**Kick-off: unattended soft-serve ice cream vending machine**

A vending distributor wants a machine that makes and serves soft ice cream without staff. Its customers place such machines in shopping centres and cinemas and visit them once a day. We plan 300 a year. The works cost must stay under €7,000.

What it must do:
- Serve one portion in a paper cup, with a choice of three sauces and three dry toppings, within 45 s of the order.
- Make 140 portions of 70 g between visits, from 10 kg of liquid mix kept at 5 °C or below.
- Hand the cup over between 600 and 1,000 mm above the floor. A full cup weighs up to 0.3 kg.
- Let passers-by watch the cup being filled, and carry lit advertising on the front and both sides.
- Lose no ice cream if the power fails during a portion.

Given by the distributor:
- Cups: 75 mm rim, 69 mm below the rim, 57 mm foot, 55 mm high, nesting at 8 mm.
- Sauces in spouted 1 kg pouches.
- A 32-inch landscape touch monitor, VESA 400 × 200, M6.

Site:
- Indoors, 5 to 32 °C. 220 V single phase, 4,750 W at most.
- No more than 1,100 mm wide, 1,150 mm deep over keys and cable gland, and 2,500 mm high; 400 kg empty. Two people must be able to place it.
- The back and one side can be kept free by 600 mm.

Safety and hygiene:
- IEC 60335-2-75 applies. No customer's hand may meet a moving part.
- Whatever moves in the ice cream or the toppings comes out by hand, without tools, for the daily wash. Daily work is done from the front.

We are a sheet-metal and machine shop. The budget pays for three sets of dedicated tooling at most, and assembly must not depend on specialists beyond our welders and one refrigeration fitter.

## Design

## What a day's trade asks for

140 portions of 70 g use 9.8 kg of mix. The hopper is 278 × 338 mm inside. Filled to a mark at 130 mm it holds about 11.8 litres, or 13 kg. With 13 litres in it, it carries 140 N. Four cup tubes of 40 make 160 cups.

The load cases are a 0.3 kg cup on the end of an arm, stiff ice cream round the beater, and a hand in the hatch.

## Options at the main forks

| Question | Taken | Also weighed | Why it loses |
|---|---|---|---|
| Cup to outlets | Carrier with traverse, lift and swing | Turntable | Dropper and toppings stand 480 mm apart, so table and cup holder need 566 mm of depth. Door skin to bulkhead is 430 mm, and 556 at the brief's limit |
| | | All outlets over one spot | Dropper (156 mm), freezer head (130) and toppings (206) can't share the space over a 69 mm cup, and soft-serve won't run down a chute |
| Beater motor | Below, by belt | In line | It would end 69 mm behind the back wall and use up most of the depth left |
| Cooling | One compressor, two coils | A second compressor for the hopper | A second machine to buy, charge and service, against the cost aim |
| Hopper | Deep drawn | Folded and welded | Inside seams to grind and polish in every machine |

## One line of outlets, one travelling cup

Cup dropper, nozzle and toppings stand in one line, with outlets 903 to 909 mm above the floor. The lift raises the cup to each and lowers it as it fills. The swing turns the 150 mm arm out to the hatch.

| Axis | Needs | Has |
|---|---|---|
| Traverse, 550 mm | 200 mm/s, light load | 1.2 N m on a 16 mm lead: 2π × 1.2 / 0.016 = 471 N at standstill, about 200 N moving |
| Lift, 250 mm | About 2 kg, 20 N | Stepper with Tr8 × 4 screw, about 80 N |
| Swing, 180° | Arm and cup | 0.4 N m × 60/20 = 1.2 N m at standstill |

The traverse lead follows from speed: 200 mm/s is 750 rpm at 16 mm, but 2,400 rpm at 5 mm, where a stepper has little torque left. It runs on two 16 mm shafts, and the lift on two 12 mm shafts.

A cycle adds up to about 28 s: travel 0.96 m (4.8 s), lift 2.3, swings 2, cup release 2, valve 3.3, filling 5, sauces and toppings 6, shutter 2.8.

## Freezing, scraping and pushing out

The cylinder has a 100 mm bore and is 280 mm long, 2.2 litres gross. Mix runs in by gravity past an air tube, which spares a pump that would need washing. Three acetal blades scrape the wall. In front of them a worm presses the ice cream to a 20 mm port; it sweeps about 0.14 litre a turn, and the excess slips back.

The motor gives 7.5 N m at 1,400 rpm. Belt 2:1 and planetary gearbox 4:1 make 60 N m at 175 rpm, or 52 N m after about 13% of losses. The gearbox is rated at 90 N m. If the worm took all 52 N m, its 14 mm square would see 52,000 / (0.208 × 14³) = 91 MPa, against about 120 MPa at shear yield.

A self-locking actuator lifts the valve piston. When the motor supply drops, a relay connects the actuator to a 100 J buffer. Closing takes 20 W × 25/15 s = 33 J.

## Two temperatures from one compressor

Cylinder and hopper each have a coil and an expansion valve. A regulator holds the hopper's coil at −4 °C, so that the mix stays at +2 to +4 °C. When only the hopper calls, a hot gas bypass keeps the compressor's flow up. The cylinder is cooled only while the beater turns.

Air enters the right side through 198 slots, about 0.156 m² in all, and leaves at the back through the condenser. That uses the two sides the site keeps free.

## Parting nested cups

Four scroll cams turn inside one ring gear, one turn a cup. Their groove rises 8 mm a turn, as the cups nest, but 12 mm in the last turn, which wedges the lowest cup off by 4 mm. A turret brings the next tube when one is empty.

## Keeping hands away from the arm

A clear shutter closes the hatch. Shutter switch and light curtain hold a guard relay: while the hatch is open, carrier and small motors get no motion. A coded magnet in the freezer head stops the beater when the head is off.

## Materials and processes at 300 a year

Three tool sets are allowed, and they go where hand work would cost most: the hopper's draw tools, the dropper case's mould, and the foaming mould. Milling the case would start from a block of 186 × 156 × 110 mm.

| Pieces | Material | Process | What it asks of the shape |
|---|---|---|---|
| Sheets of cabinet, door and signs | Steel DC01, 1.2 to 2 mm | Cut or punched, rolled or bent, welded, powder coated | Flat blanks, 50 mm corners |
| Freezer frame | Steel S235 | Sawn tube, bent sheet, welded | Square ends |
| Bulkhead, shelves, hatch liner | Stainless 304 | Laser, bend | Pressed-in threads |
| Hopper | Stainless 304, 1 mm | Drawn twice, annealed between | 50 mm corners, 20 mm foot |
| Carrier blocks | Aluminium 6061-T6 | Milled, anodised | Bores in one set-up |
| Freezer head | Copolyester | Milled | Reach from four sides |
| Worm, blades, piston | Acetal | Turned or sawn | Rod, or strip of one section |
| Dropper case | ABS | Injection moulded | Draft 0.6°, walls about 3 mm |
| Cams, ring gear | PA12 | Powder printed | No tool for the scroll |
| Light frames, sign faces, cup tubes | Acrylic | Laser, saw | Sheet and tube |

Compressor, condenser, valves, gearbox, motors, ball screw, bearings, monitor and switchgear are bought. The controller board is made to our own layout.

## Leads across moving joints

4,750 W at 220 V is 21.6 A, so the cord is 4 mm² and feeds a 32 A breaker with 30 mA leakage protection. Door leads cross in a loop at the hinge. A drag chain of 55 mm radius follows the traverse, and three leads hang in a loop to the lift slider.

## Building it and washing it

1. Weld and coat the cabinet; fit the casters.
2. Build the freezer on its own frame, braze, charge and test it, add the bulkhead, and slide the whole in from the front.
3. Add beater, head, carrier, cup unit and toppings.
4. Bolt on the side signs, hang the door, bolt on the front sign, close the rear.

For the wash, a pull pin and four hand nuts free the head. Beater, worm and blades then slide out. Thumb screws free the topping troughs with their augers.

## Against the brief

- **45 s:** about 28 s by sum, before starts and stops; to be tested.
- **Three sauces, three toppings; given cups, pouches and monitor:** met with three pumps and three augers, 80 mm tubes for the 75 mm rims, and VESA 400 × 200, M6. Not shown for the pouches: each has 70 mm of width, and the distributor must tell us how thick a full one is.
- **140 portions, 10 kg:** met; 160 cups, 13 kg.
- **Mix at 5 °C or below, room to 32 °C:** set for +2 to +4 °C; to be tested.
- **Hand-over height:** met, opening 686 to 908 mm.
- **0.3 kg cup:** met; the lift has about four times the force needed.
- **View and lit advertising:** met; window 436 × 694 mm, signs on three sides.
- **Power failure:** 33 J of 100 J; to be tested.
- **4,750 W:** met; about 3,600 W with all loads on (compressor 1,500, beater motor about 1,500 drawn, fan 80, supplies about 500).
- **Size:** met; 963 wide over the hinge screws, 1,024 deep over keys and gland, 2,250 high.
- **400 kg:** estimated 320 kg; to be weighed.
- **Placing by two people:** levelling casters; to be tested.
- **600 mm free:** about 500 mm estimated as enough; to be tested.
- **IEC 60335-2-75:** to be tested.
- **No hand on a moving part:** missed at the shutter, which a hand can touch as it closes with up to 48 N; the light curtain reverses it, but doesn't see fingers in the lowest 39 mm, on the sill. Before release, the shutter must lose its motor: the customer slides it by hand, and a lock keeps it shut until the cup stands still in the hatch. Three things have to be worked out for that: a grip, as the shutter runs 4 mm behind the door skin and only its lowest 4 mm show when it's open; how it shuts again without striking a hand; and where the lock holds it. The model still has the motor and lacks this lock. For the arm, to be tested.
- **Wash without tools, daily work from the front:** met.
- **Three tool sets:** met.
- **No further specialists:** to be tested on the first build, above all the wiring.
- **€7,000:** not costed; bought parts and shop hours have to be priced before release. One compressor, stepper drives, printed cams and flat-cut sheet serve it.

Weak spots, the first two still open:
- The light curtain behind the shutter is 180 mm long, with a window of 144 mm, in a 222 mm opening, and the liner stays open where cup and arm pass. The guard relay has to cover both: its shut switch, of 8 mm range, makes only with the shutter's edge below the sill. That guards against the arm, but not against the closing shutter, which must lose its motor as said above.
- A start against a frozen charge could reach 90 N m, which is 158 MPa if it all went through the worm's square. That is over the shear yield, and cooling only with the beater turning doesn't help once it has stopped in a frozen charge. The shaft needs a steel of higher yield, or the drive a torque limit below about 68 N m.
- The hopper is filled at arm's length, under a loose lid.
- Arm and lift work uncovered below the nozzle.
- The cylinder isn't honed again after welding.
- A 4 mm strip of cooled wall between worm and blades isn't scraped.
- Head and topping troughs are milled from solid, which costs machine time.

design.py (build123d, millimetres) builds the pieces and their assembly, and ends with product, the parts list, where each made piece names the folder of its shop programs. Its other words: bodies: what moves as one, the first standing still; joins: how the copies of a body hold; joints: a tree, each at 0 in the pose drawn; stops: copies that meet at the end of a range; loops: pins that close a linkage; couples: gears, screws, belts and cables; cables: drawn only; order: each copy with the way it comes from, and how far; show: about six seconds of the product at work; along: threaded on before the wire is fixed; carries: the load of its use; yearly: how many are made in a year; spec: the ratings, loads, sizes and flows of such a product; drives: what moves each axis; tools: tool points with their payload. Part 1 of 8:

FILE: design.py
"""Soft-serve ice cream vending machine: cabinet, door, freezer, cup magazine, three-axis cup carrier, toppings and controls.

x runs to the right along the door, y into the cabinet from the face of the pink panels, z up from the floor.
Large panels have their origin on the floor under the middle of their face, so that their heights read from the floor.
"""

import math
from contextlib import contextmanager
from functools import cache

from build123d import *


RIGHT, LEFT, BACK, FRONT, UP, DOWN = (1, 0, 0), (-1, 0, 0), (0, 1, 0), (0, -1, 0), (0, 0, 1), (0, 0, -1)
CLEAR = {3: 3.4, 4: 4.5, 5: 5.5, 6: 6.6, 8: 9}  # clearance holes
PITCH = {3: 0.5, 4: 0.7, 5: 0.8, 6: 1, 8: 1.25}  # coarse threads
CLINCH_HOLE, STANDOFF_HOLE, RIVET_NUT_HOLE = {4: 5.4, 5: 6.4, 6: 8.7}, {3: 4.2, 4: 7.1}, {5: 7, 6: 9, 8: 11}
RIVET_NUT_L, RIVET_NUT_GRIP = {5: 13, 6: 16, 8: 18}, {5: 4.5, 6: 7, 8: 7}  # the grip, which takes the wall and the bulge, has no thread
LEAD_IN = 0.5  # chamfer on bores and shaft ends


def grid(us, vs):
    """Every pair of the two lists."""
    return [(u, v) for u in us for v in vs]


def square(width, height=None, u=0, v=0):
    """Four points on a rectangle about (u, v)."""
    return grid((u - width / 2, u + width / 2), (v - (height or width) / 2, v + (height or width) / 2))


def ring(diameter, count, start=0, u=0, v=0):
    """Points evenly spaced on a pitch circle about (u, v)."""
    turns = [math.radians(start + 360 * k / count) for k in range(count)]
    return [(u + diameter / 2 * math.cos(a), v + diameter / 2 * math.sin(a)) for a in turns]


# ---- Sizes: cabinet
WIDTH, FLOOR_Z, ROOF_Z, CORNER_R = 960, 102, 1980, 50
HALF, HEIGHT, MID_Z = WIDTH / 2, ROOF_Z - FLOOR_Z, (ROOF_Z + FLOOR_Z) / 2
CABINET_Y, BACK_Y = 81, 941
DEPTH = BACK_Y - CABINET_Y
THIN, MEDIUM, STOUT, HEAVY = 1.2, 1.5, 2, 3  # sheet gauges
EDGE_BREAK = 0.3  # the cut edges of the outer panels are brushed to this in the flat, on both faces
SEAM_X = 420  # butt weld of the sides to roof and floor
ROOF_LIP, FLOOR_LIP, LAND_W = 34, 16, 20  # the door's seal lands on these
POST_W, POST_D, TUBE_WALL = 40, 20, 2
POST_L = HEIGHT - 2 * CORNER_R
WALL_X = HALF - THIN
POST_YS = (120, 915)
RAIL_X, RAIL_W, RAIL_H, RAIL_WALL, RAIL_Y0, RAIL_Y1 = 365, 100, 40, 4, 86, 936
RAIL_TOP = FLOOR_Z + STOUT + RAIL_H
CASTER_YS, CASTER_PLATE, CASTER_HOLES, CASTER_PLATE_T = (132, 850), 90, 70, 6  # levelling caster GD-80F
CASTER_WHEEL_D, CASTER_WHEEL_W, CASTER_TRAIL, CASTER_FOOT_X = 63, 30, 46, -14
CASTER_TURNS = (25, -25, -112, -25)
CASTERS = grid((-RAIL_X, RAIL_X), CASTER_YS)
CASTER_BOLTS = [p for x, y in CASTERS for p in square(CASTER_HOLES, u=x, v=y)]
REAR_OPENING, REAR_PANEL = (800, 1600), (860, 1660)
REAR_SCREWS = grid((-415, 415), [MID_Z + 400 * k for k in range(-2, 3)])
VENT_SLOT, VENT_PITCH = (100, 8), (108, 13)
INLETS, INLET_COUNT, INLET_MESH = [(690, 440), (690, 1350)], (3, 33), (330, 440)  # y and z: room air comes in by the right side, past compressor and controls
OUTLET_Z, OUTLET_COUNT, OUTLET_MESH, MESH_T = 390, (4, 21), (432, 280), 0.5  # the condenser blows out at the back, where nothing draws air in
CORD_D, GLAND_AT, WALL_EARTH, REAR_EARTH = 12, (390, 180), (340, 180), (330, 900)
DOOR_SWITCH_AT = (380, 1958)

# ---- Sizes: door
DOOR_Y, DOOR_DEPTH = 28, 47
INSIDE_Y = DOOR_Y + MEDIUM
GLOW = 8  # width of the light strip round each raised panel
UPPER_Z, LOWER_Z = 621, 526  # edges of the gap between the raised panels
HINGE_X, HINGE_Y, HINGE_ZS = -466, 56, (175, 1885)
HINGE_BLOCK, HINGE_PIN_D, HINGE_PLATE_T, HINGE_BUSH_D, HINGE_BUSH_L, HINGE_GAP = 24, 10, 8, 12, 6, 1
HINGE_HEAD_D, HINGE_HEAD_T, HINGE_EYE, HINGE_NECK = 15, 3, 20, (31, 55)
DOOR_SEAL_W, DOOR_SEAL_T, DOOR_SEAL_LEG = 10, 9, 8  # sponge, squeezed by a third in the 6 mm gap
STAY_W, STAY_T, STAY_BLOCK, STAY_SHOULDER, STAY_PLAY = 24, 4, (140, 30, 16), (10, 6), 0.2
STAY_EYE, STAY_PIN = (-217, INSIDE_Y + STAY_BLOCK[1] / 2), (RAIL_W / 2 - RAIL_X + STAY_BLOCK[0] - STAY_BLOCK[1] / 2, 100)  # on the door, and on the floor
STAY_WAY = Vector(STAY_PIN) - Vector(STAY_EYE)
STAY_REACH = math.dist((HINGE_X + STAY_EYE[1] - HINGE_Y, HINGE_Y + HINGE_X - STAY_EYE[0]), STAY_PIN)  # with the door square open
BEZEL_T, FRAME_T, FRAME_INSET, TAPE_T, BOND_T = 3, 12, 4, 2, 0.5
SCREEN_Z, SCREEN_BEZEL, SCREEN_OPENING, SCREEN_R = 1514, (856, 520), (800, 470), 28
SCREEN_GLASS, SCREEN_PICTURE = (808, 478), (750, 402)
SCREEN_PLAY = 2  # round the glass: the monitor comes out backward through the door
SCREEN_BODY, SCREEN_BACK_Y, VESA = (770, 440), 55, (400, 200)  # VESA 400 x 200, M6
SCREEN_STUD_DZ = 252
WINDOW_AT, WINDOW_BEZEL, WINDOW_OPENING = (-179, 773), (506, 764), (436, 694)
PANE_T, PANE_LAP, GASKET_T, GASKET_SQUEEZE = 5, 10, 2, 0.8
PANE_ROOM = PANE_LAP + GASKET_T + 2
CLAMP_STUD, CLAMP_W = 26, 36  # from the window's edge
LONG_CLAMP_STUDS, SHORT_CLAMP_STUDS = (-310, 0, 310), (-150, 150)
HATCH_AT, HATCH_BEZEL, HATCH_OPENING = (252, 797), (216, 262), (176, 222)
SILL_Z, LINTEL_Z = HATCH_AT[1] - HATCH_OPENING[1] / 2, HATCH_AT[1] + HATCH_OPENING[1] / 2
LOCK_AT, LOCK_BODY = (402, 1008), (38, 90, 25)
LOCK_CAM_Y, LOCK_CAM_T = POST_YS[0] + POST_W / 2 + 0.3, 6
LOCK_SHANK_D, LOCK_FLATS = 20, 17  # its double-D shank is keyed in the door skin
SPEAKERS, ROSETTE_RINGS, ROSETTE_HOLE = [(-310, 1910), (310, 1910)], ((14, 6), (28, 8), (40, 8)), 3
SPEAKER_STUDS = [(x + dx, z) for x, z in SPEAKERS for dx in (-38, 38)]
COMPUTER_Z, COMPUTER_STUDS = 1860, square(196, 70)
RIM_STUD_Y, RIM_STUD_ZS = 40, (1028, 1135, 1239)  # the lowest is the door's earth stud
HARNESS_D, LEAD_BUSH_D, CLIP_REACH = 18, 6, 16
DISTRIBUTOR_Z, DISTRIBUTOR, DISTRIBUTOR_STUDS = 1225, (70, 24, 36), [(-44, 0), (44, 0)]

# ---- Sizes: hatch and shutter
SHUTTER_W, SHUTTER_H, SHUTTER_T, SHUTTER_TRAVEL = 202, 265, 4, 225
SHUTTER_Z = LINTEL_Z - 4
SHUTTER_TOP = SHUTTER_Z + SHUTTER_H
GUIDE_W, GUIDE_T, GUIDE_Z0, GUIDE_L, GUIDE_GROOVE = 27, 12, 667, 500, 6.5
GUIDE_GROOVE_W = SHUTTER_T + 0.6
GUIDE_X, GUIDE_STUD_X, GUIDE_STUD_ZS = 95, 113, (712, 882, 1127)  # from the middle of the hatch
SHUTTER_Y, LINER_Y = INSIDE_Y + GUIDE_T / 2, INSIDE_Y + GUIDE_T
CHEEK_X = 100
LINER_DEPTH, SHORT_CHEEK, LINER_BACK_W, PASSAGE_ZS = 158, 76, 110, (752, 818)  # the liner is closed but for the way of cup and arm
CURTAIN_LINK_Y, SHUT_SWITCH_X, SHUT_SWITCH, SHUT_SWITCH_STUD_YS = 90, 16, (16, 20, 28), (80, 94)
NOTCH_Y, NOTCH_ZS, CUP_RELIEF_Y = 74, (-13, 23), 95  # the cup fork swings through the right cheek
CURTAIN, CURTAIN_CAP_L, CURTAIN_Y, CURTAIN_SCREW_DZ = (12, 18, 180), 6, 60, 70
SHUTTER_SCREW_Y, SHUTTER_MOTOR_Z, SHUTTER_MOTOR_L, SHUTTER_SCREW_L, SHUTTER_LEAD = 57, 1191, 70, 265, 8
SHUTTER_BRACKET_STUDS, SHUTTER_SENSOR_X, SHUTTER_SENSOR_GAP = square(70, 14, 0, 30), 36, 14  # the top buffer stands opposite the switch
SHUTTER_LUG_SCREWS = [(-30, -14), (30, -14)]

# ---- Sizes: roof signs
SIGN_H, SIGN_FACE_T, SIGN_TRIM_W = 270, 3, 14
SEAL_W = 12  # width of the tape and of the steel land under it
SIDE_SIGN_X, SIDE_SIGN_Y, SIDE_SIGN_L, SIDE_SIGN_D = 440, 505, 850, 45
SIDE_SIGN_STUD_Y, SIDE_SIGN_STUDS, SIGN_CABLE_X, SIGN_GROMMET = 30, (-330, 0, 330), 165, (10, 6)
HEADER_Y, HEADER_W = 82, 2 * (SIDE_SIGN_X - SIDE_SIGN_D)
HEADER_STUD_Y, HEADER_STUDS = 24, (-300, 0, 300)
FRONT_SIGN_Y, FRONT_SIGN_H, FRONT_SIGN_Z = 40, 264, 2118
ROUNDEL_D, ROUNDEL_DEPTH, ROUNDEL_WALL = 180, 20, 3
ROUNDEL_X = -(HEADER_W - FRONT_SIGN_H) / 2
LED_BAR, LED_BAR_DZ = (600, 6, 16), 55

# ---- Sizes: bought drives
NEMA17, NEMA17_HOLES, NEMA17_PILOT, NEMA17_L = 42, 31, 22, 40  # NEMA 17 face
NEMA23, NEMA23_HOLES, NEMA23_PILOT, NEMA23_L = 57, 47.14, 38.1, 76  # NEMA 23 face
GEARMOTOR_D, GEARMOTOR_L, GEARMOTOR_PCD, GEARMOTOR_PILOT, GEARMOTOR_SHAFT, GEARMOTOR_FLAT = 36, 80, 28, 22, 8, 3
LEAD_SCREW_D, LEAD_NUT_D, LEAD_NUT_PCD = 8, 10.2, 16  # Tr8 screw and flange nut
SENSOR_L, LONG_SENSOR_L = 45, 70  # M8 x 1 barrels
SENSOR_RECESS, BUFFER_D = 2, 15  # a home switch looks out from inside its block, where no overrun reaches it
BEARINGS = {"625": (5, 16, 5), "6000": (10, 26, 8), "6001": (12, 28, 8), "6002": (15, 32, 9)}
SEAT_PLAY, JOURNAL_OVER = 0.03, 0.01  # room for retaining compound; a journal over its inner ring
TRAVERSE_SEAT, LIFT_SEAT = BEARINGS["6001"][1] + SEAT_PLAY, BEARINGS["625"][1] + SEAT_PLAY

# ---- Sizes: freezer. Its datum is the middle of the cylinder's mouth
AXIS_X, NOSE_Y, AXIS_Z = -90, 335, 975
BULKHEAD_Y, BULKHEAD_HALF, BULKHEAD_TOP = 460, 456, 1840
BEHIND_Y = BULKHEAD_Y + STOUT
BASE_Y0, BASE_Y1, BASE_HALF, BASE_LIP = 455, 925, 420, 26
BASE_TOP = RAIL_TOP + HEAVY
BASE_BOLT_YS = (530, 790)
TUBE, FRAME_HALF, REAR_UPRIGHT_Y = 30, 205, 815  # frame of square tube
FRONT_UPRIGHT_Y, UPRIGHT_XS = BEHIND_Y + TUBE / 2, (AXIS_X - FRAME_HALF, AXIS_X + FRAME_HALF)
DECK_Z, DECK_BACK_Y, SHELF_Z, TIE_Z = 1290, 890, 875, 555
DECK_SCREW_YS, DECK_HALF, DECK_LIP = (530, 762), FRAME_HALF + TUBE / 2, 20
SPLASH_X, SPLASH_ZS, SPLASH_BACK_Y, SPLASH_FLANGE = AXIS_X + DECK_HALF, (830, 1840), 925, 29  # the wall between hopper and controls
SPLASH_SCREWS, SPLASH_GROMMETS = [(y, DECK_Z + 11) for y in (680, 860)], [(580, 1770), (640, 1100)]  # y and z; toppings, probes
DRAIN_D, DRAIN_L, DRAIN_HOSE_D, DECK_DRAIN, HOUSING_DRAIN_Y = 10, 30, 14, (35, 475), 310
UPRIGHT_SCREW_ZS = (220, 730, 1220)
POST_SCREW_X, POST_SCREW_ZS = 447, [MID_Z + dz for dz in (-770, -260, 260, 770)]
NOSE_W, NOSE_BOTTOM, NOSE_TOP = 200, -90, 250
LOADING_OPENING = (-218, 125, 1310, 1710)  # x and z of the way to the hopper
CYLINDER_D, CYLINDER_BORE, CYLINDER_L = 108, 100, 280  # 2.2 litres
FLANGE_W, FLANGE_T, FLANGE_SCREWS = 170, 8, square(150, 60)
SPACER_D, SPACER_L, MOUTH_HOLE, MOUTH_SQUEEZE = 16, 10, 120, 0.6  # the cold cylinder touches the nose only through four spacers and a soft ring
FLANGE_Y, HEAD_STUD_L = STOUT + SPACER_L, 60
END_D, END_T, END_PCD, END_NECK, END_BOSS_H = 140, 16, 116, 5, 3
SEAL_D, SEAL_L, SEAL_SQUEEZE = 35, 7, 0.4  # radial lip seal 20 x 35 x 7
END_SCREWS = ring(END_PCD, 4, 45)  # a driver reaches them through the pulley's holes
HOUSING_L, HOUSING_BORE, HOUSING_WALL, DRIVE_BRACKET_T = 34, 96, 8, 4
REDUCER_Y = CYLINDER_L + END_T + HOUSING_L
BRACKET_BOLTS = grid((-60, 60), (REDUCER_Y + 24, REDUCER_Y + 52))
REDUCER_D, REDUCER_L, REDUCER_PCD, REDUCER_PILOT, REDUCER_RATIO = 80, 110, 76, 60, 4
BELT_Y, BELT_CENTRES, SMALL_PULLEY, LARGE_PULLEY = 480, 300, 80, 160  # pitch diameters
BELT_SECTION = [(3, -6.5), (3, 6.5), (-5, 4), (-5, -4)]  # A section about its pitch line
PULLEY_W, PULLEY_HUB, PULLEY_HUB_L, PULLEY_HOLES_PCD, PULLEY_HOLE_D = 20, 44, 14, 110, 20
MOTOR_SHAFT, MOTOR_KEY, INPUT_SHAFT, INPUT_KEY = 19, 6, 14, 5  # IEC 80 motor; DIN 6885 keys
MOTOR_FACE_Y, MOTOR_FOOT = 452, 80
MOTOR_BOLTS = square(125, 100, 0, MOTOR_FACE_Y - 100)  # IEC 80 feet
HANGERS = square(210, 150, 0, MOTOR_FACE_Y - 110)
MOTOR_PLATE_Z = MOTOR_FOOT - BELT_CENTRES
MOUNT_D, MOUNT_NECK, MOUNT_LIP = 24, 16, 8
PULSE_Y, PULSE_SCREWS = 441, [(55, 424), (73, 424)]
BEATER_D, BEATER_NOSE_D, BEATER_FLATS, BEATER_FLAT_L, BEATER_END = 20, 12, 14, 31, 346
BEATER_SHOULDER, BEATER_FLOAT = 5.5, 0.5  # it floats so far each way; the cylinder is faced to length after welding
NOSE_BUSH_D, NOSE_BUSH_PRESS, NOSE_BUSH_L, NOSE_BUSH_FLANGE = 14, 0.06, 14, (20, 1)
CARRIER_T, CARRIER_YS, CARRIER_R = 6, (96, 177, 258), 46
BLADE_T, BLADE_W, BLADE_Y0, BLADE_L, BLADE_SEAT, BLADE_NOTCHES = 4, 30, 84, 188, 24, (9, 6.8, 9)  # the middle notch locates; the others leave room for cold acetal and the welder
BLADE_RAKE, BLADE_LAND, BLADE_BEVEL = 40, 0.4, 5  # the edge leads, so that the ice cream presses it on the wall
BLADE_SECTION = [(BLADE_LAND - BLADE_T, -BLADE_W), (BLADE_LAND, -BLADE_W), (BLADE_LAND, 0), (0, 0), (BLADE_LAND - BLADE_T, -BLADE_BEVEL)]  # from the edge
WORM_D, WORM_CORE, WORM_PITCH, WORM_FLIGHT, WORM_TURNS, WORM_Y, WORM_HUB = 98.5, 60, 36, 6, 2, 8, 24
WORM_L, WORM_SQUARE = WORM_PITCH * WORM_TURNS, BEATER_FLATS + 0.2
SQUARE_END = WORM_Y + WORM_L + 0.2
TRIM_W, TRIM_L, TRIM_ANGLE = 20, 30, 15  # each end of the flight is cut back from its feather edge
COIL_TUBE, COIL_WALL, COIL_PITCH, COIL_TURNS, COIL_Y, TAIL_R = 9.5, 1.2, 15.5, 14, 29, 39
COIL_STANDOFF, TAIL_Z = COIL_TUBE / 2 + 0.1, -185  # a tenth for the solder
COIL_R = CYLINDER_D / 2 + COIL_STANDOFF
FEED_Y, FEED_D, FEED_BORE = 258, 20, 16
AIR_TUBE_H, FILL_MARK = 147, 130  # over the hopper's floor, where 13 litres stand 142 deep
HOPPER, HOPPER_Y, HOPPER_R, HOPPER_FOOT_R, HOPPER_RIM, HOPPER_T = (280, 340, 150), 355, 50, 20, 16, 1  # 13 litres
HOPPER_TOP = DECK_Z - AXIS_Z + 14
HOPPER_FLOOR = HOPPER_TOP - HOPPER[2]
HOPPER_COIL_Z, HOPPER_COIL_PITCH, HOPPER_COIL_TURNS = 204, 25, 3
TAIL_Y, TAIL_PITCH, COIL_IN_X, COIL_OUT_X = HOPPER_Y - HOPPER[1] / 2 - COIL_STANDOFF, 50, 53.5, -90  # where the tails come down
INLET_XS, OUTLET_XS = (COIL_IN_X, COIL_IN_X + TAIL_PITCH), (COIL_OUT_X, COIL_OUT_X - TAIL_PITCH)  # cylinder, hopper
FOAM_WALL, FOAM_SECTION, FOAM_FOOT, PROBE_D, PROBE_L = 33, (176, 170), -86, 6, 45
TAIL_COVER, TAIL_BOW_L = 20, 230  # foam beside a tail's axis; length of the bow in the hopper's outlet tail
PROBES = [(HOPPER[0] / 2, 330, 203), (CYLINDER_D / 2, FEED_Y, 0)]  # thermistors on hopper and cylinder
LEVEL_AT = (HOPPER[0] / 2, 400, 205)
HEAD, HEAD_PLATE_T, HEAD_STUDS, VALVE_W, VALVE_FRONT = 130, 20, square(104), 50, -68
LINE_Y = 290  # nozzle, dropper and toppings stand in one line
VALVE_Y = LINE_Y - NOSE_Y
VALVE_BORE, VALVE_FLOOR, OUTLET_D, PORT_D, PORT_Z, DRAW_STROKE = 26, -55, 18, 20, -37, 25
PISTON_D, PISTON_TOP, PISTON_RING_ZS, DRAW_PIN_Z, PIN_GRIP, PUSH_ROD_D = 25.8, 86, (-50.5, -15), 76, 26, 12
CLEVIS_W, CLEVIS_DEPTH, PIN_HOLE = PUSH_ROD_D + 0.5, 18.2, 6.1  # open front and back: with the pin pulled, the head slides off the rod
HEAD_SWITCH, HEAD_SWITCH_X, HEAD_SWITCH_GAP, HEAD_MAGNET = (36, 13, 30), -44, 3, (10, 4)
HEAD_SWITCH_SCREWS, HEAD_MAGNET_AT = [(HEAD_SWITCH_X + dx, 92) for dx in (-11, 11)], (HEAD_SWITCH_X, -HEAD_PLATE_T / 2, HEAD / 2)
NOZZLE_SCREWS = [(-17, VALVE_Y), (17, VALVE_Y)]
ACTUATOR_Z, ACTUATOR_HOLES, ACTUATOR_BRACKET_SCREWS = 130, 30, square(64, 50, 0, 180)
COMPRESSOR_AT, COMPRESSOR_FEET = (220, 660), square(170, 130)
CONDENSER, CONDENSER_X, CONDENSER_Y, CONDENSER_FEET = (460, 64, 400), -62, 880, square(490, 40)
FAN_D, FAN_SCREWS = 300, ring(340, 4, 45)
CONDENSER_STUB_X, CONDENSER_STUB_YS = 205, (-18, 18)  # in and out
SOCKET_L, RECEIVER_L, VALVE_L, BRANCH_L, PIPE_D, PIPE_WALL, PIPE_R, LAGGING_T = 10, 160, 90, 70, 12, 1.2, 22, 13
TEE_L, BYPASS_X = 50, 322
JACKET_STEP_Z, SUCTION_JACKET, VALVE_JACKET = 842, ((100, 52), (86, 46)), ((98, 39), (86, 36))  # below the drive shelf, and through it
RECEIVER_PORT, BULB_D, BULB_L, BULB_Z, COLLAR_W, COLLAR_SQUEEZE = (40, 0, 100), 10, 50, 812, 12, 0.5
COMPRESSOR_H, SUCTION_STUB, DISCHARGE_STUB, PROCESS_STUB = 310, (-50, -40), (50, 40), (-50, 40)

# ---- Sizes: cup carrier
TRAVERSE_Y, TRAVERSE_Z, TRAVERSE_X0, TRAVERSE_STROKE, TRAVERSE_LEAD = 410, 430, -240, 550, 16
CARRIER_X = HATCH_AT[0]
BED_Y, BED_HALF, BED_FLANGE, BED_X0, BED_X1 = 440, 82, 26, -322, 392
BED_SCREW_XS, BED_SCREW_ZS = (*UPRIGHT_XS, 360), (TRAVERSE_Z - 98, TRAVERSE_Z + 98)
BLOCK_T, END_BLOCK_H, END_BLOCK_FRONT, END_SCREW_DZ = 16, 140, -32, 62
CARRIAGE, TRAVERSE_SHAFT_D, TRAVERSE_SHAFT_DZ, TRAVERSE_BUSH = (80, 50, 140), 16, 50, (28, 70)  # LM16LUU
TRAVERSE_OVERRUN, TRAVERSE_BUFFER_AT = 20, (-16, 33)
LEFT_BLOCK_X = TRAVERSE_X0 - CARRIAGE[0] / 2 - TRAVERSE_OVERRUN
RIGHT_BLOCK_X = TRAVERSE_X0 + TRAVERSE_STROKE + CARRIAGE[0] / 2 + TRAVERSE_OVERRUN
BALL_SCREW_D, BALL_NUT_D = 16, 32  # SFE1616
BALL_NUT_SCREWS = square(21, 36.4)
LANTERN_L, LANTERN_WINDOW, COUPLING, COUPLING_SCREW_ZS = 42, 22, (25, 30), (8, 22)
CHANNEL_Z, CHANNEL_Y, CHANNEL_X0, CHANNEL_LIP = 545, 393, -340, 15  # the chain's trough roofs the ball screw and its shafts
CHAIN_D, CHAIN_R, CHAIN_Y, CHAIN_END, CHAIN_END_SCREW_DY = 20, 55, 426, (40, 26, 28), 20
CHAIN_Z = CHANNEL_Z + CHAIN_END[2] - CHAIN_D / 2 - 3
CHAIN_X, CHAIN_BRACKET_Z = TRAVERSE_X0 + TRAVERSE_STROKE / 2, CHANNEL_Z + 2 * CHAIN_R
COLUMN_W, COLUMN_T, COLUMN_Z0, COLUMN_SCREWS = 100, 8, 385, square(56, 50)
LIFT_Y, LIFT_SHAFT_D, LIFT_SHAFT_DX, LIFT_BUSH, LIFT_LEAD = 350, 12, 31, (21, 57), 4  # LM12LUU
COLUMN_Y = TRAVERSE_Y - CARRIAGE[1] / 2 - COLUMN_T
SLIDER_TOP, SLIDER_D, LIFT_DOWN, LIFT_UP, LIFT_OVERRUN = 760, 44, 175, 75, 10
SWING_PLATE_T, SLIDER_SCREWS = 8, square(32, 30)
FOOT_BLOCK_Z = SLIDER_TOP - LIFT_BUSH[1] - LIFT_DOWN - LIFT_OVERRUN - BLOCK_T
HEAD_BLOCK_Z = SLIDER_TOP + SWING_PLATE_T + LIFT_UP + LIFT_OVERRUN
LIFT_BLOCK_SCREW_DX, LIFT_BUFFER_AT = 22, (-36, 16)
SWING_Z = SLIDER_TOP + SWING_PLATE_T
SWING_TEETH, SWING_PINION_TEETH, SWING_MODULE, SWING_BACKLASH, GEAR_Z, GEAR_W = 60, 20, 1, 0.05, 8, 8
SWING_CENTRES = SWING_MODULE * (SWING_TEETH + SWING_PINION_TEETH) / 2
SLEEVE_D, SLEEVE_FLANGE, SLEEVE_FLANGE_T, SLEEVE_BOTTOM, SLEEVE_SCREWS = 32, 48, 4, -30, ring(40, 3, 60)
ARM_L, ARM_Z, ARM_SCREWS, CUP_SENSOR_Y = 150, 32, ring(20, 3, 90), -85
SWING_SENSOR_AT, SWING_BUFFER_AT, SWING_BUFFER_L = (-56, 0), (-56, 26), 40  # home is the stowed end, with a buffer just beyond it
COVER_SCREWS = [(-41, 0), (70, 0)]
CUP_RIM, CUP_TOP, CUP_FOOT, CUP_H, CUP_NEST, CUPS_A_TUBE = 75, 69, 57, 55, 8, 40
ARM_T, ARM_W, CUP_RING_D = 12, 30, 86
FORK_MOUTH, FORK_TIP_R = 67, 2.5  # the cup is drawn out forward; lifted 9 mm, it passes freely

# ---- Sizes: cup dropper and turret
DROPPER_X, DROPPER_Z, DROPPER_BASE_T, DROPPER_H, DROPPER_D, THROAT_D = 150, 915, 12, 40, 156, 78
DROP_MODULE, CAM_TEETH, RING_INNER_TEETH, RING_OUTER_TEETH, DROP_PINION_TEETH, DROP_BACKLASH = 1.5, 14, 84, 96, 16, 0.25
CAMS = ring(DROP_MODULE * (RING_INNER_TEETH - CAM_TEETH), 4, 45)
DROP_MOTOR_X = -DROP_MODULE * (RING_OUTER_TEETH + DROP_PINION_TEETH) / 2
CAM_D, CAM_JOURNAL, DROP_GEAR_W, DROP_ROOM, DROP_MOTOR_Z, TOWER, TOWER_H = 35, 8, 8, 34, 21, 47, 110
CAM_WEDGE_Z, CAM_WEDGE_PITCH, DROP_SCREW_Z = 17.4, 12, 12.5
CAM_GROOVE, CAM_START, CAM_TIP_T = (4, 4.6), 20, 1.6  # depth and width; the flight ends blunt at top and bottom
DROPPER_WALL, DROPPER_BOSS, DRAFT, DROPPER_STANDOFF = 3, 12, 0.6, 12
DROPPER_FILLET, DROPPER_ROUND = 0.5 * DROPPER_WALL, 1.5 * DROPPER_WALL  # inside and outside of the case's corners
TONGUE_D, TONGUE_W, TONGUE_GROOVE = 135, 3, (3.6, 3.3)
DROPPER_SCREWS = square(80, 140)
TURRET_R, CUP_TUBE_D, CUP_TUBE_WALL, CUP_TUBE_L = 100, 86, 3, 500
TURRET_X, CUP_SHELF_Z = DROPPER_X + TURRET_R, DROPPER_Z + DROPPER_H + HEAVY
CUP_TUBES = ring(2 * TURRET_R, 4, 180)
CUP_SHELF_SCREWS = [(x, -70) for x in (-70, 0, 70, 135)]
CUP_SHELF_DROP, NUT_RELIEF_D = 140, 14  # its flange bears on the bulkhead far below the screws, and clears a clinch nut of the electrical plate
GUSSET_XS, GUSSET_L, GUSSET_TIP = (-86, 147), 85, 10  # the left one ends behind the dropper
TURRET_SCREWS, TURRET_HOUSING_H, TURRET_SADDLE_H = square(18, 68), 50, 16
WORM_MOTOR_SCREWS = square(33, 18, 6.5)
SPIDER_Z, CUP_SPIDER_T, CUP_SPIDER_D, CUP_SPIDER_SCREWS = 62, 8, 304, ring(36, 4, 45)
INDEX_SCREWS, INDEX_SWITCH_Z = ring(99, 4, -30), 55  # four screw heads under the lower spider; the switch stands under the first

# ---- Sizes: toppings and sauces
TOPPING_X, TOPPING_PITCH, TOPPING_Z = -330, 70, 1010
LANES = [TOPPING_X + k * TOPPING_PITCH for k in (-1, 0, 1)]
AUGER_Z, AUGER_BORE, AUGER_WIRE, AUGER_PITCH, AUGER_TURNS = 22, 25, 4, 18, 8
GROOVE_X, GROOVE_Z, GROOVE_D = LANES[-1] - AXIS_X, TOPPING_Z + AUGER_Z - AXIS_Z, GEARMOTOR_D + 8  # the third auger motor's way through the foam, from the freezer's datum
TROUGH, TROUGH_FRONT, BIN_Y, BIN_D, BIN_L, BIN_SEAT = (66, 172, 76), -22, 100, 60, 400, 36  # each bin stands in a deep socket, and lifts out for washing
BIN_WALL, BIN_SOCKET, SAUCE_TUBE_D, HOSE_D = 3, BIN_D + 0.4, 6, 9
AUGER_R = (AUGER_BORE - AUGER_WIRE) / 2 - 0.5
TROUGH_SCREW_YS, THUMB_SCREW_L = (45, 125), 16  # troughs and funnel come off by hand for washing
HUB_L, HUB_PLAY, DRIVE_PIN, DRIVE_PIN_Y = 17, 1, (3, 18), 9  # the auger floats in its trough, and a cross pin drives it
TOPPING_SHELF_SCREWS = grid((-94, 98), (-20, -38))
FUNNEL_TOP, FUNNEL_MOUTH, FUNNEL_H, FUNNEL_D = 180, 36, 100, 34
SAUCE_NOZZLES, SAUCE_NOZZLE_L, SAUCE_NOZZLE_Z = [(114, 8), (114, -8), (126, 0)], 130, -105
PUMP_Z, PUMP_HEAD, PUMP_SCREWS = 1525, (54, 36), [(-22, -22), (22, 22)]
POUCH_Z, POUCH_Y, POUCH_TRAY_SCREWS = 1660, 385, [(-85, 70), (85, 70)]
DRIP_TRAY, DRIP_TRAY_Y = (800, 290, 35), 300

# ---- Sizes: controls, on the back of the bulkhead
PANEL_X, PANEL_W, PANEL_Z0, PANEL_H, PANEL_RISE, PANEL_FLANGE = 288, 248, 830, 900, 20, 24
PANEL_Y = BEHIND_Y + PANEL_RISE
PANEL_SCREWS, PANEL_EARTH = grid((-138, 138), (860, 1280, 1700)), (-109, 1030)
DIN_RAIL_ZS, DIN_RAIL_L, DIN_SCREW_DX = (940, 1130, 1330), 230, 100  # TS35 rail
BOARD_Z, BOARD, BOARD_T, BOARD_RISE = 1580, (200, 180), 1.6, 8
BOARD_SCREWS = grid((-94, 0, 94), (-84, 84)) + [(-58, 0), (58, 0)]
BOARD_PLUGS = {  # middle of each socket on the board
    **{name: (78 - 18 * k, 70) for k, name in enumerate(["Auger 1", "Auger 2", "Auger 3", "Pump 1", "Pump 2", "Pump 3"])},
    "Shutter brake": (-27, 70), "Guard relay": (-37, 70), "Computer": (-52, 70), "Shutter home": (-66, 70), "Light curtain": (-78, 70),
    **{name: (78 - 12 * k, -70) for k, name in enumerate(["Hopper thermistor", "Cylinder thermistor", "Level", "Beater pulse"])}, "Draw actuator": (26, -70),
    **{f"{name} driver": (9 - 15 * k, -70) for k, name in enumerate(["Traverse", "Lift", "Swing", "Shutter"])},
    **{name: (-50 - 10 * k, -70) for k, name in enumerate(["Compressor contactor", "Beater contactor", "Stop relay"])},
    **{name: (-88, 50 - 12 * k) for k, name in enumerate(["Traverse home", "Lift home", "Swing home", "Cup sensor", "Turret index"])}, "Dropper": (-88, -13), "Turret": (-88, -30),
    "Cylinder valve": (-88, -44), "Hopper valve": (-88, -54), "Supply": (88, 0), "Stop loop": (88, -44),
}
BUTTONS, BUTTON_D, MAIN_SWITCH_AT, MAIN_SWITCH_SCREWS = [(305, 1785), (245, 1785)], 22, (385, 1785), [(-24, 0), (24, 0)]  # stop and wash; all face the open door
GROMMET_HOLE, GROMMET_BORE = 32, 26
GROMMETS = [(215, CHAIN_Z), (330, 790), (-390, 310), (185, 1785), (35, 215), (-90, 215)]  # carrier, cup unit, traverse motor, draw actuator, two drains


# ---- Modelling helpers
def front(y=0):
    """The plane at y, with x and z as its coordinates."""
    return Plane.XZ.offset(-y)


def side(x=0):
    """The plane at x, with y and z as its coordinates."""
    return Plane.YZ.offset(x)


def level(z=0):
    """The plane at z, with x and y as its coordinates."""
    return Plane.XY.offset(z)


def on_x(x, points):
    return [(x, y, z) for y, z in points]


def on_y(y, points):
    return [(x, y, z) for x, z in points]


def on_z(z, points):
    return [(x, y, z) for x, y in points]


def moved(points, *by):
    return [tuple(a + b for a, b in zip(p, by)) for p in points]


def seat(point, way):
    """A place at point whose z points along way."""
    return Plane(point, x_dir=BACK if way[0] else RIGHT, z_dir=way).location


def seats(points, way, frame=Pos()):
    return [frame * seat(p, way) for p in points]


def rod(points, way, d, length, mode=Mode.ADD):
    """A round boss from each point along way."""
    with Locations(*seats(points, way)):
        Cylinder(d / 2, length, align=(Align.CENTER, Align.CENTER, Align.MIN), mode=mode)


def holes(points, way, d, depth):
    """A hole from each point along way."""
    rod(points, way, d, depth, Mode.SUBTRACT)


def bore(points, way, d, depth, through=False):
    """A hole that fits, with a lead-in at its mouth, or at both mouths."""
    holes(points, way, d, depth)
    with Locations(*seats(points, way)):
        Cone(d / 2 + LEAD_IN, d / 2, LEAD_IN, align=(Align.CENTER, Align.CENTER, Align.MIN), mode=Mode.SUBTRACT)
        if through:
            with Locations((0, 0, depth)):
                Cone(d / 2, d / 2 + LEAD_IN, LEAD_IN, align=(Align.CENTER, Align.CENTER, Align.MAX), mode=Mode.SUBTRACT)


def block(xs, ys, zs, mode=Mode.ADD):
    """A box between two values on each axis."""
    with Locations(tuple(sum(span) / 2 for span in (xs, ys, zs))):
        Box(*(abs(b - a) for a, b in (xs, ys, zs)), mode=mode)


def span(size, middle=0):
    return middle - size / 2, middle + size / 2


def grown(size, by):
    return size[0] + 2 * by, size[1] + 2 * by


def oblong(plane, size, r=0, at=(0, 0)):
    """Sketch of a rectangle with corners of radius r."""
    with BuildSketch(plane) as sketch, Locations(at):
        RectangleRounded(*size, r) if r else Rectangle(*size)
    return sketch.sketch


def double_d(plane, d, flats, at=(0, 0)):
    """Sketch of a circle with two flats."""
    with BuildSketch(plane) as sketch, Locations(at):
        Circle(d / 2)
        Rectangle(flats, d + 1, mode=Mode.INTERSECT)
    return sketch.sketch


def outline(plane, points):
    """Sketch of a polygon; a third number rounds that corner."""
    with BuildSketch(plane) as sketch:
        Polygon(*[p[:2] for p in points], align=None)
        for u, v, *radius in points:
            if radius:
                fillet(sketch.vertices().sort_by_distance((u, v, 0))[0], radius[0])
    return sketch.sketch


def turned(profile, axis=Axis.Z, mode=Mode.ADD):
    """Revolves a profile of (radius, place along the axis) about z or y."""
    revolve(outline(Plane.XZ if axis == Axis.Z else Plane.XY, profile), axis, mode=mode)


def fold(plane, points, t, length):
    """A folded strip, length long along the plane's normal. One face runs through points, and the metal lies to their left.
    Bends have an inside radius of t; a third number gives a corner another."""
    spots = [Vector(*p[:2]) for p in points]
    ways = [(b - a).normalized() for a, b in zip(spots, spots[1:])]
    near, far = [], []
    for point, spot, before, after in zip(points, spots, ways[:1] + ways, ways + ways[-1:]):
        mitre = Vector(0, 0, 1).cross(before + after) * (t / (1 + before.dot(after)))
        turn, r = before.cross(after).Z, point[2] if len(point) > 2 else t
        radii = ((), ()) if abs(turn) < 1e-9 else ((r + t,), (r,)) if turn > 0 else ((r,), (r + t,))
        near.append((spot.X, spot.Y, *radii[0]))
        far.append(((spot + mitre).X, (spot + mitre).Y, *radii[1]))
    extrude(outline(plane, near + far[::-1]), length, dir=plane.z_dir)


def break_edges(part, t, size):
    """Chamfers the cut edges of a sheet t thick; a size of 0 leaves it as cut. Round holes are passed over: studs, clinch nuts and grommets fill them."""
    across = lambda edge: edge.geom_type == GeomType.LINE and abs(edge.length - t) < 1e-4
    cut_faces = [face for face in part.faces() if any(map(across, face.edges()))]
    if size:
        chamfer([edge for face in cut_faces for edge in face.edges() if not across(edge) and not edge.is_closed], size)


@contextmanager
def deburred(t, size):
    """For blanks whose folds cross: the feature built within has its edges broken before it joins the others."""
    with BuildPart() as feature:
        yield
        break_edges(feature, t, size)
    add(feature.part)


def pan(width, z0, z1, depth, t, inset=0, edge_break=0):
    """A sheet on y = 0 with its four edges folded back to depth; the flanges stop inset short of the corners."""
    half, inset = width / 2, inset or 2 * t
    with deburred(t, edge_break):
        fold(level(z0 + inset), [(-half, depth), (-half, 0), (half, 0), (half, depth)], t, z1 - z0 - 2 * inset)
    with deburred(t, edge_break):
        fold(side(inset - half), [(depth, z1), (0, z1), (0, z0), (depth, z0)], t, width - 2 * inset)


def box_tube(size, wall, length):
    """Hollow section along z from 0."""
    extrude(oblong(level(), size, wall + 1), length)
    extrude(oblong(level(), grown(size, -wall), 1), length, mode=Mode.SUBTRACT)


def round_tube(d, wall, length, way=UP):
    rod([(0, 0, 0)], way, d, length)
    holes([(0, 0, 0)], way, d - 2 * wall, length)


def gear(plane, module, teeth, backlash, turn=0, inner=False):
    """Sketch of an involute gear, 20 degrees, with a tooth at the angle turn; inner gives the hole of a ring gear."""
    pitch_r = module * teeth / 2
    base_r = pitch_r * math.cos(math.radians(20))
    tip_r, root_r = (pitch_r + 1.25 * module, pitch_r - 0.85 * module) if inner else (pitch_r + module, pitch_r - 1.25 * module)
    involute = lambda r: math.sqrt(max((r / base_r) ** 2 - 1, 0)) - math.acos(min(base_r / r, 1))
    half = lambda r: (math.pi * module / 2 + (backlash if inner else -backlash)) / (2 * pitch_r) + involute(pitch_r) - involute(r)
    spot = lambda r, a: (r * math.cos(a), r * math.sin(a))
    foot_r = max(root_r, base_r)
    radii = [foot_r, (foot_r + tip_r) / 2, tip_r]
    edges = []
    for k in range(teeth):
        a = math.radians(turn) + 2 * math.pi * k / teeth
        rise, fall = ([spot(r, a + hand * half(r)) for r in radii] for hand in (-1, 1))
        edges += [Edge.make_three_point_arc(*rise), Edge.make_line(rise[-1], fall[-1]), Edge.make_three_point_arc(*fall[::-1])]
        b = a + 2 * math.pi / teeth
        gap = [spot(foot_r, a + half(foot_r)), spot(root_r, a + half(foot_r)), spot(root_r, b - half(foot_r)), spot(foot_r, b - half(foot_r))]
        edges += [Edge.make_line(p, q) for p, q in zip(gap, gap[1:]) if math.dist(p, q) > 1e-6]
    return plane * Face(Wire(edges))


def route(points, r):
    """Straight runs through points, joined by bends of radius r."""
    spots, edges = [Vector(p) for p in points], []
    start = spots[0]
    for a, b, c in zip(spots, spots[1:], spots[2:]):
        before, after = (b - a).normalized(), (c - b).normalized()
        back = r * math.tan(math.radians(before.get_angle(after)) / 2)
        edges += [Edge.make_line(start, b - before * back), Edge.make_tangent_arc(b - before * back, before, b + after * back)]
        start = b + after * back
    return edges + [Edge.make_line(start, spots[-1])]


def coils(radius, pitch, turns, plane):
    """A right-hand helix up the plane's normal from its x axis, half a turn an edge."""
    half = Edge.make_helix(pitch, pitch / 2, radius)
    return [plane.location * Pos(0, 0, k * pitch / 2) * Rot(0, 0, 180 * k) * half for k in range(round(2 * turns))]

def pipe(path, d, wall=0):
    """Tube or wire along a list of edges."""
    with BuildSketch(Plane(path[0] @ 0, z_dir=path[0] % 0)) as section:
        Circle(d / 2)
        if wall:
            Circle(d / 2 - wall, mode=Mode.SUBTRACT)
    sweep(section.sketch, Wire(path), is_frenet=False)


def wire_coil(radius, pitch, turns, d):
    """Wire wound about z from the x axis."""
    with BuildSketch(Plane.XZ) as section, Locations((radius, 0)):
        Circle(d / 2)
    sweep(section.sketch, Wire(coils(radius, pitch, turns, level())), is_frenet=True)


# ---- Standard parts, along z
CAP_HEAD = {3: 5.5, 4: 7, 5: 8.5, 6: 10, 8: 13}
BUTTON_HEAD = {3: 5.7, 4: 7.6, 5: 9.5, 6: 10.5, 8: 14}
FLATS = {3: 5.5, 4: 7, 5: 8, 6: 10, 8: 13, 12: 18, 20: 30}
SOCKET = {3: 2.5, 4: 3, 5: 4, 6: 5, 8: 6}
NUT_H = {"ISO4032": {3: 2.4, 4: 3.2, 5: 4.7, 6: 5.2, 8: 6.8}, "ISO4035": {8: 4, 12: 6, 20: 10}, "ISO10511": {4: 3.2, 5: 4.7, 8: 6.8}}
BOLT_HEAD_H = {6: 4, 8: 5.3}
WAVE_T, SERRATED_T, HANGER_WASHER_T = 0.5, 0.6, 2
WASHERS = {"ISO7089": {5: (5.3, 10, 1)}, "DIN9021": {5: (5.3, 15, 1.2), 8: (8.4, 24, HANGER_WASHER_T)}, "DIN137": {3: (3.2, 7, WAVE_T), 4: (4.3, 9, WAVE_T)}, "DIN6798": {4: (4.3, 8, SERRATED_T)}}
LOCK_NUT_H, CLINCH_BODY = {4: 5, 5: 6.2, 8: 9.2}, {4: (7.9, 2), 5: (8.7, 2), 6: (11, 4)}


def hexagon(z, flats):
    with BuildSketch(level(z)) as sketch:
        RegularPolygon(flats / 2, 6, major_radius=False)
    return sketch.sketch


@cache
def make_standard(name):
    """A screw, nut, washer or self-clinching part from its catalogue name."""
    kind, size = name.split()
    d, length = (*map(float, size.lstrip("M").split("x")), 0)[:2]
    with BuildPart() as part:
        if kind in ("ISO4762", "ISO7380", "ISO4017", "ISO4026", "ROD"):
            turned([(0, 0), (d / 2, 0), (d / 2, 0.5 - length), (d / 2 - 0.5, -length), (0, -length)])
        if kind == "ISO4762":
            rod([(0, 0, 0)], UP, CAP_HEAD[d], d)
            extrude(hexagon(d, SOCKET[d]), -0.55 * d, mode=Mode.SUBTRACT)
        elif kind == "ISO7380":
            r = BUTTON_HEAD[d] / 2
            turned([(0, 0), (r, 0), (r, 0.1 * d), (0.75 * r, 0.38 * d), (0.45 * r, 0.55 * d), (0, 0.55 * d)])
            extrude(hexagon(0.55 * d, 0.6 * d), -0.35 * d, mode=Mode.SUBTRACT)
        elif kind == "ISO4017":
            extrude(hexagon(0, FLATS[d]), BOLT_HEAD_H[d])
        elif kind == "ISO4026":
            extrude(hexagon(0, d / 2), -0.39 * length, mode=Mode.SUBTRACT)
        elif kind in NUT_H:
            extrude(hexagon(0, FLATS[d]), NUT_H[kind][d])
            if kind == "ISO10511":
                rod([(0, 0, 0)], UP, 0.9 * FLATS[d], LOCK_NUT_H[d])
            holes([(0, 0, 0)], UP, d, 2 * d)
        elif kind in WASHERS:
            inside, outside, thickness = WASHERS[kind][d]
            round_tube(outside, (outside - inside) / 2, thickness)
        elif kind == "STUD":
            turned([(0, 0), (d / 2, 0), (d / 2, length - 0.5), (d / 2 - 0.5, length), (0, length)])
        elif kind == "CLINCH":
            body, height = CLINCH_BODY[d]
            turned([(d / 2, -0.9), (CLINCH_HOLE[d] / 2, -0.9), (CLINCH_HOLE[d] / 2, 0), (body / 2, 0), (body / 2, height), (d / 2, height)])
        elif kind == "STANDOFF":
            round_tube(STANDOFF_HOLE[d], (STANDOFF_HOLE[d] - d) / 2, length)
        elif kind == "RIVNUT":
            round_tube(RIVET_NUT_HOLE[d], (RIVET_NUT_HOLE[d] - d) / 2, length, DOWN)
            holes([(0, 0, 0)], DOWN, d + 0.6, RIVET_NUT_GRIP[d])
        elif kind == "ISO2338":
            turned([(0, 0), (0.4 * d, 0), (d / 2, 0.1 * d), (d / 2, length - 0.1 * d), (0.4 * d, length), (0, length)])
    return part.part


@cache
def make_inner_ring(number):
    inside, outside, width = BEARINGS[number]
    with BuildPart() as part:
        round_tube(inside + 0.32 * (outside - inside), 0.16 * (outside - inside), width)
        chamfer(part.edges().filter_by(GeomType.CIRCLE).sort_by(SortBy.RADIUS)[:2], 0.3)
    return part.part


@cache
def make_outer_ring(number):
    inside, outside, width = BEARINGS[number]
    with BuildPart() as part:
        round_tube(outside, 0.34 * (outside - inside) - 0.05, width)
        chamfer(part.edges().filter_by(GeomType.CIRCLE).sort_by(SortBy.RADIUS)[-2:], 0.3)
    return part.part


def make_o_ring(inside, cord):
    with BuildPart() as part:
        Torus((inside + cord) / 2, cord / 2)
    return part.part


def make_sensor(length=SENSOR_L):
    """M8 x 1 barrel; it looks along z from the origin."""
    with BuildPart() as part:
        rod([(0, 0, 0)], DOWN, 8, length)
    return part.part


def make_stepper(size, length, pitch, pilot, shaft, tapped):
    """Face on z = 0, body below."""
    with BuildPart() as part:
        block(span(size), span(size), (-length, 0))
        chamfer(part.edges().filter_by(Axis.Z), 3)
        if not tapped:
            for x, y in square(size):
                block(span(20, x), span(20, y), (-length, -5), Mode.SUBTRACT)
        rod([(0, 0, 0)], UP, pilot, 1.6)
        holes([(0, 0, 1.6)], DOWN, shaft + 0.1, length - 2)
        holes(on_z(0, square(pitch)), DOWN, tapped or 5.2, 5)
    return part.part


def make_shaft(d, inside, outside, flat=0):
    """A motor's shaft along z, with a flat toward x."""
    with BuildPart() as part:
        rod([(0, 0, -inside)], UP, d, inside + outside)
        if flat:
            block((flat, d), span(d), (4, outside), Mode.SUBTRACT)
    return part.part


def make_lead_screw(length, journal=0):
    """The Tr8 screw that is a stepper's shaft; its thread is drawn plain."""
    with BuildPart() as part:
        rod([(0, 0, 4 - NEMA17_L)], UP, LEAD_SCREW_D, length + NEMA17_L - 4)
        if journal:
            rod([(0, 0, length)], UP, BEARINGS["625"][0], journal)
    return part.part


def make_lead_nut():
    with BuildPart() as part:
        rod([(0, 0, 0)], UP, 22, 3.5)
        rod([(0, 0, 0)], DOWN, LEAD_NUT_D, 10)
        holes([(0, 0, 3.5)], DOWN, LEAD_SCREW_D + 0.1, 14)
        holes(on_z(0, ring(LEAD_NUT_PCD, 2)), UP, CLEAR[3], 3.5)
    return part.part


def make_gearmotor():
    """Planetary gearmotor, face on z = 0, body below."""
    with BuildPart() as part:
        turned([(0, 2), (GEARMOTOR_PILOT / 2, 2), (GEARMOTOR_PILOT / 2, 0), (GEARMOTOR_D / 2, 0), (GEARMOTOR_D / 2, -32), (17, -32), (17, -GEARMOTOR_L), (0, -GEARMOTOR_L)])
        holes([(0, 0, 2)], DOWN, GEARMOTOR_SHAFT + 0.1, 26)
        holes(on_z(0, ring(GEARMOTOR_PCD, 4, 45)), DOWN, 3, 7)
    return part.part


# ---- Cabinet
def wrap(reach, t, length):
    """One side of the round-cornered outline, on x = 0, with its ends turned in to reach."""
    r = CORNER_R - t
    fold(front(length / 2), [(reach, HEIGHT / 2), (0, HEIGHT / 2, r), (0, -HEIGHT / 2, r), (reach, -HEIGHT / 2)], t, length)


def make_cabinet_side(edge_break=EDGE_BREAK):
    with BuildPart() as part:
        wrap(HALF - SEAM_X, THIN, DEPTH)
        break_edges(part, THIN, edge_break)
    return part.part


def grille(plane, at, count):
    """The hollows of a field of vent slots in thin sheet that lies on the plane, each with both of its edges broken."""
    with BuildPart() as slot:
        with BuildSketch():
            SlotOverall(*VENT_SLOT)
        extrude(amount=THIN)
        for z, way in ((-EDGE_BREAK, UP), (THIN + EDGE_BREAK, DOWN)):
            with BuildSketch(Plane((0, 0, z), RIGHT, way)):
                SlotOverall(*grown(VENT_SLOT, 2 * EDGE_BREAK))
            extrude(amount=2 * EDGE_BREAK, taper=45)
    return [plane.location * Pos(*at) * place * slot.part for place in GridLocations(*VENT_PITCH, *count)]


def make_vented_side():
    slots = [slot for y, z in INLETS for slot in grille(side(), (CABINET_Y + DEPTH / 2 - y, z - MID_Z), INLET_COUNT)]
    with BuildPart() as part:
        wrap(HALF - SEAM_X, THIN, DEPTH)
        break_edges(part, THIN, EDGE_BREAK)
        add(slots, mode=Mode.SUBTRACT)
    return part.part


def make_seal_land():  # welded into the front edge of each side, flush with the lips of roof and floor
    with BuildPart() as part:
        extrude(oblong(front(), grown((WIDTH, HEIGHT), -THIN), CORNER_R - THIN), -THIN)
        extrude(oblong(front(), grown((WIDTH, HEIGHT), -THIN - LAND_W), CORNER_R - THIN - LAND_W), -THIN, mode=Mode.SUBTRACT)
        split(bisect_by=side(SEAM_X))
    return part.part


SIDE_SIGN_HOLES = grid((SIDE_SIGN_STUD_Y - SIDE_SIGN_X, SIDE_SIGN_X - SIDE_SIGN_STUD_Y), [SIDE_SIGN_Y + s for s in SIDE_SIGN_STUDS])
HEADER_HOLES = [(x, HEADER_Y + HEADER_STUD_Y) for x in HEADER_STUDS]
SIGN_CABLE_HOLES = [(hand * (SIDE_SIGN_X - SIDE_SIGN_STUD_Y), SIDE_SIGN_Y + hand * SIGN_CABLE_X) for hand in (-1, 1)] + [(SIGN_CABLE_X, HEADER_Y + HEADER_STUD_Y)]


def make_roof(edge_break=EDGE_BREAK):
    with BuildPart() as part:
        fold(side(-SEAM_X), [(DEPTH, 0), (0, 0), (0, -ROOF_LIP)], THIN, 2 * SEAM_X)
        holes(on_z(0, moved(SIDE_SIGN_HOLES + HEADER_HOLES, 0, -CABINET_Y)), DOWN, CLEAR[6], THIN)
        holes(on_z(0, moved(SIGN_CABLE_HOLES, 0, -CABINET_Y)), DOWN, SIGN_GROMMET[0], THIN)
        holes([(DOOR_SWITCH_AT[0], 0, DOOR_SWITCH_AT[1] - ROOF_Z)], BACK, 12.5, THIN)
        break_edges(part, THIN, edge_break)
    return part.part


def make_floor(edge_break=EDGE_BREAK):
    with BuildPart() as part:
        fold(side(-SEAM_X), [(0, FLOOR_LIP), (0, 0), (DEPTH - THIN, 0)], STOUT, 2 * SEAM_X)
        holes(on_z(0, moved(CASTER_BOLTS, 0, -CABINET_Y)), UP, RIVET_NUT_HOLE[8] + 2, STOUT)
        break_edges(part, STOUT, edge_break)
    return part.part


def make_back_wall(edge_break=EDGE_BREAK):
    with BuildPart() as part:
        extrude(oblong(front(), grown((WIDTH, HEIGHT), -THIN), CORNER_R - THIN, (0, MID_Z)), THIN)
        extrude(oblong(front(), REAR_OPENING, 20, (0, MID_Z)), THIN, mode=Mode.SUBTRACT)
        holes(on_y(0, REAR_SCREWS), FRONT, CLINCH_HOLE[5], THIN)
        holes(on_y(0, [GLAND_AT]), FRONT, 25.5, THIN)
        holes(on_y(0, [WALL_EARTH]), FRONT, 4, THIN)
        break_edges(part, THIN, edge_break)
    return part.part


def make_rear_panel():
    slots = grille(front(THIN), (CONDENSER_X, OUTLET_Z), OUTLET_COUNT)
    with BuildPart() as part:
        extrude(oblong(front(), REAR_PANEL, at=(0, MID_Z)), -THIN)
        holes(on_y(0, REAR_SCREWS), BACK, CLEAR[6], THIN)
        holes(on_y(0, [REAR_EARTH]), BACK, 4, THIN)
        break_edges(part, THIN, EDGE_BREAK)
        add(slots, mode=Mode.SUBTRACT)
    return part.part


def make_insect_mesh(size):
    with BuildPart() as part:
        extrude(oblong(front(), size), MESH_T)
    return part.part


def make_corner_post():
    with BuildPart() as part:
        box_tube((POST_D, POST_W), TUBE_WALL, POST_L)
    return part.part


def make_bulkhead_post():
    with BuildPart() as part:
        box_tube((POST_W, POST_D), TUBE_WALL, POST_L)
        holes([(WALL_X - POST_W / 2 - POST_SCREW_X, -POST_D / 2, z - MID_Z + POST_L / 2) for z in POST_SCREW_ZS], BACK, RIVET_NUT_HOLE[5], TUBE_WALL)
    return part.part


def make_base_rail():  # lies along its own z
    with BuildPart() as part:
        box_tube((RAIL_W, RAIL_H), RAIL_WALL, RAIL_Y1 - RAIL_Y0)
        holes(on_y(RAIL_H / 2, [p for y in CASTER_YS for p in square(CASTER_HOLES, v=y - RAIL_Y0)]), FRONT, RIVET_NUT_HOLE[8], RAIL_WALL)
        holes([(0, -RAIL_H / 2, y - RAIL_Y0) for y in BASE_BOLT_YS], BACK, RIVET_NUT_HOLE[6], RAIL_WALL)
    return part.part
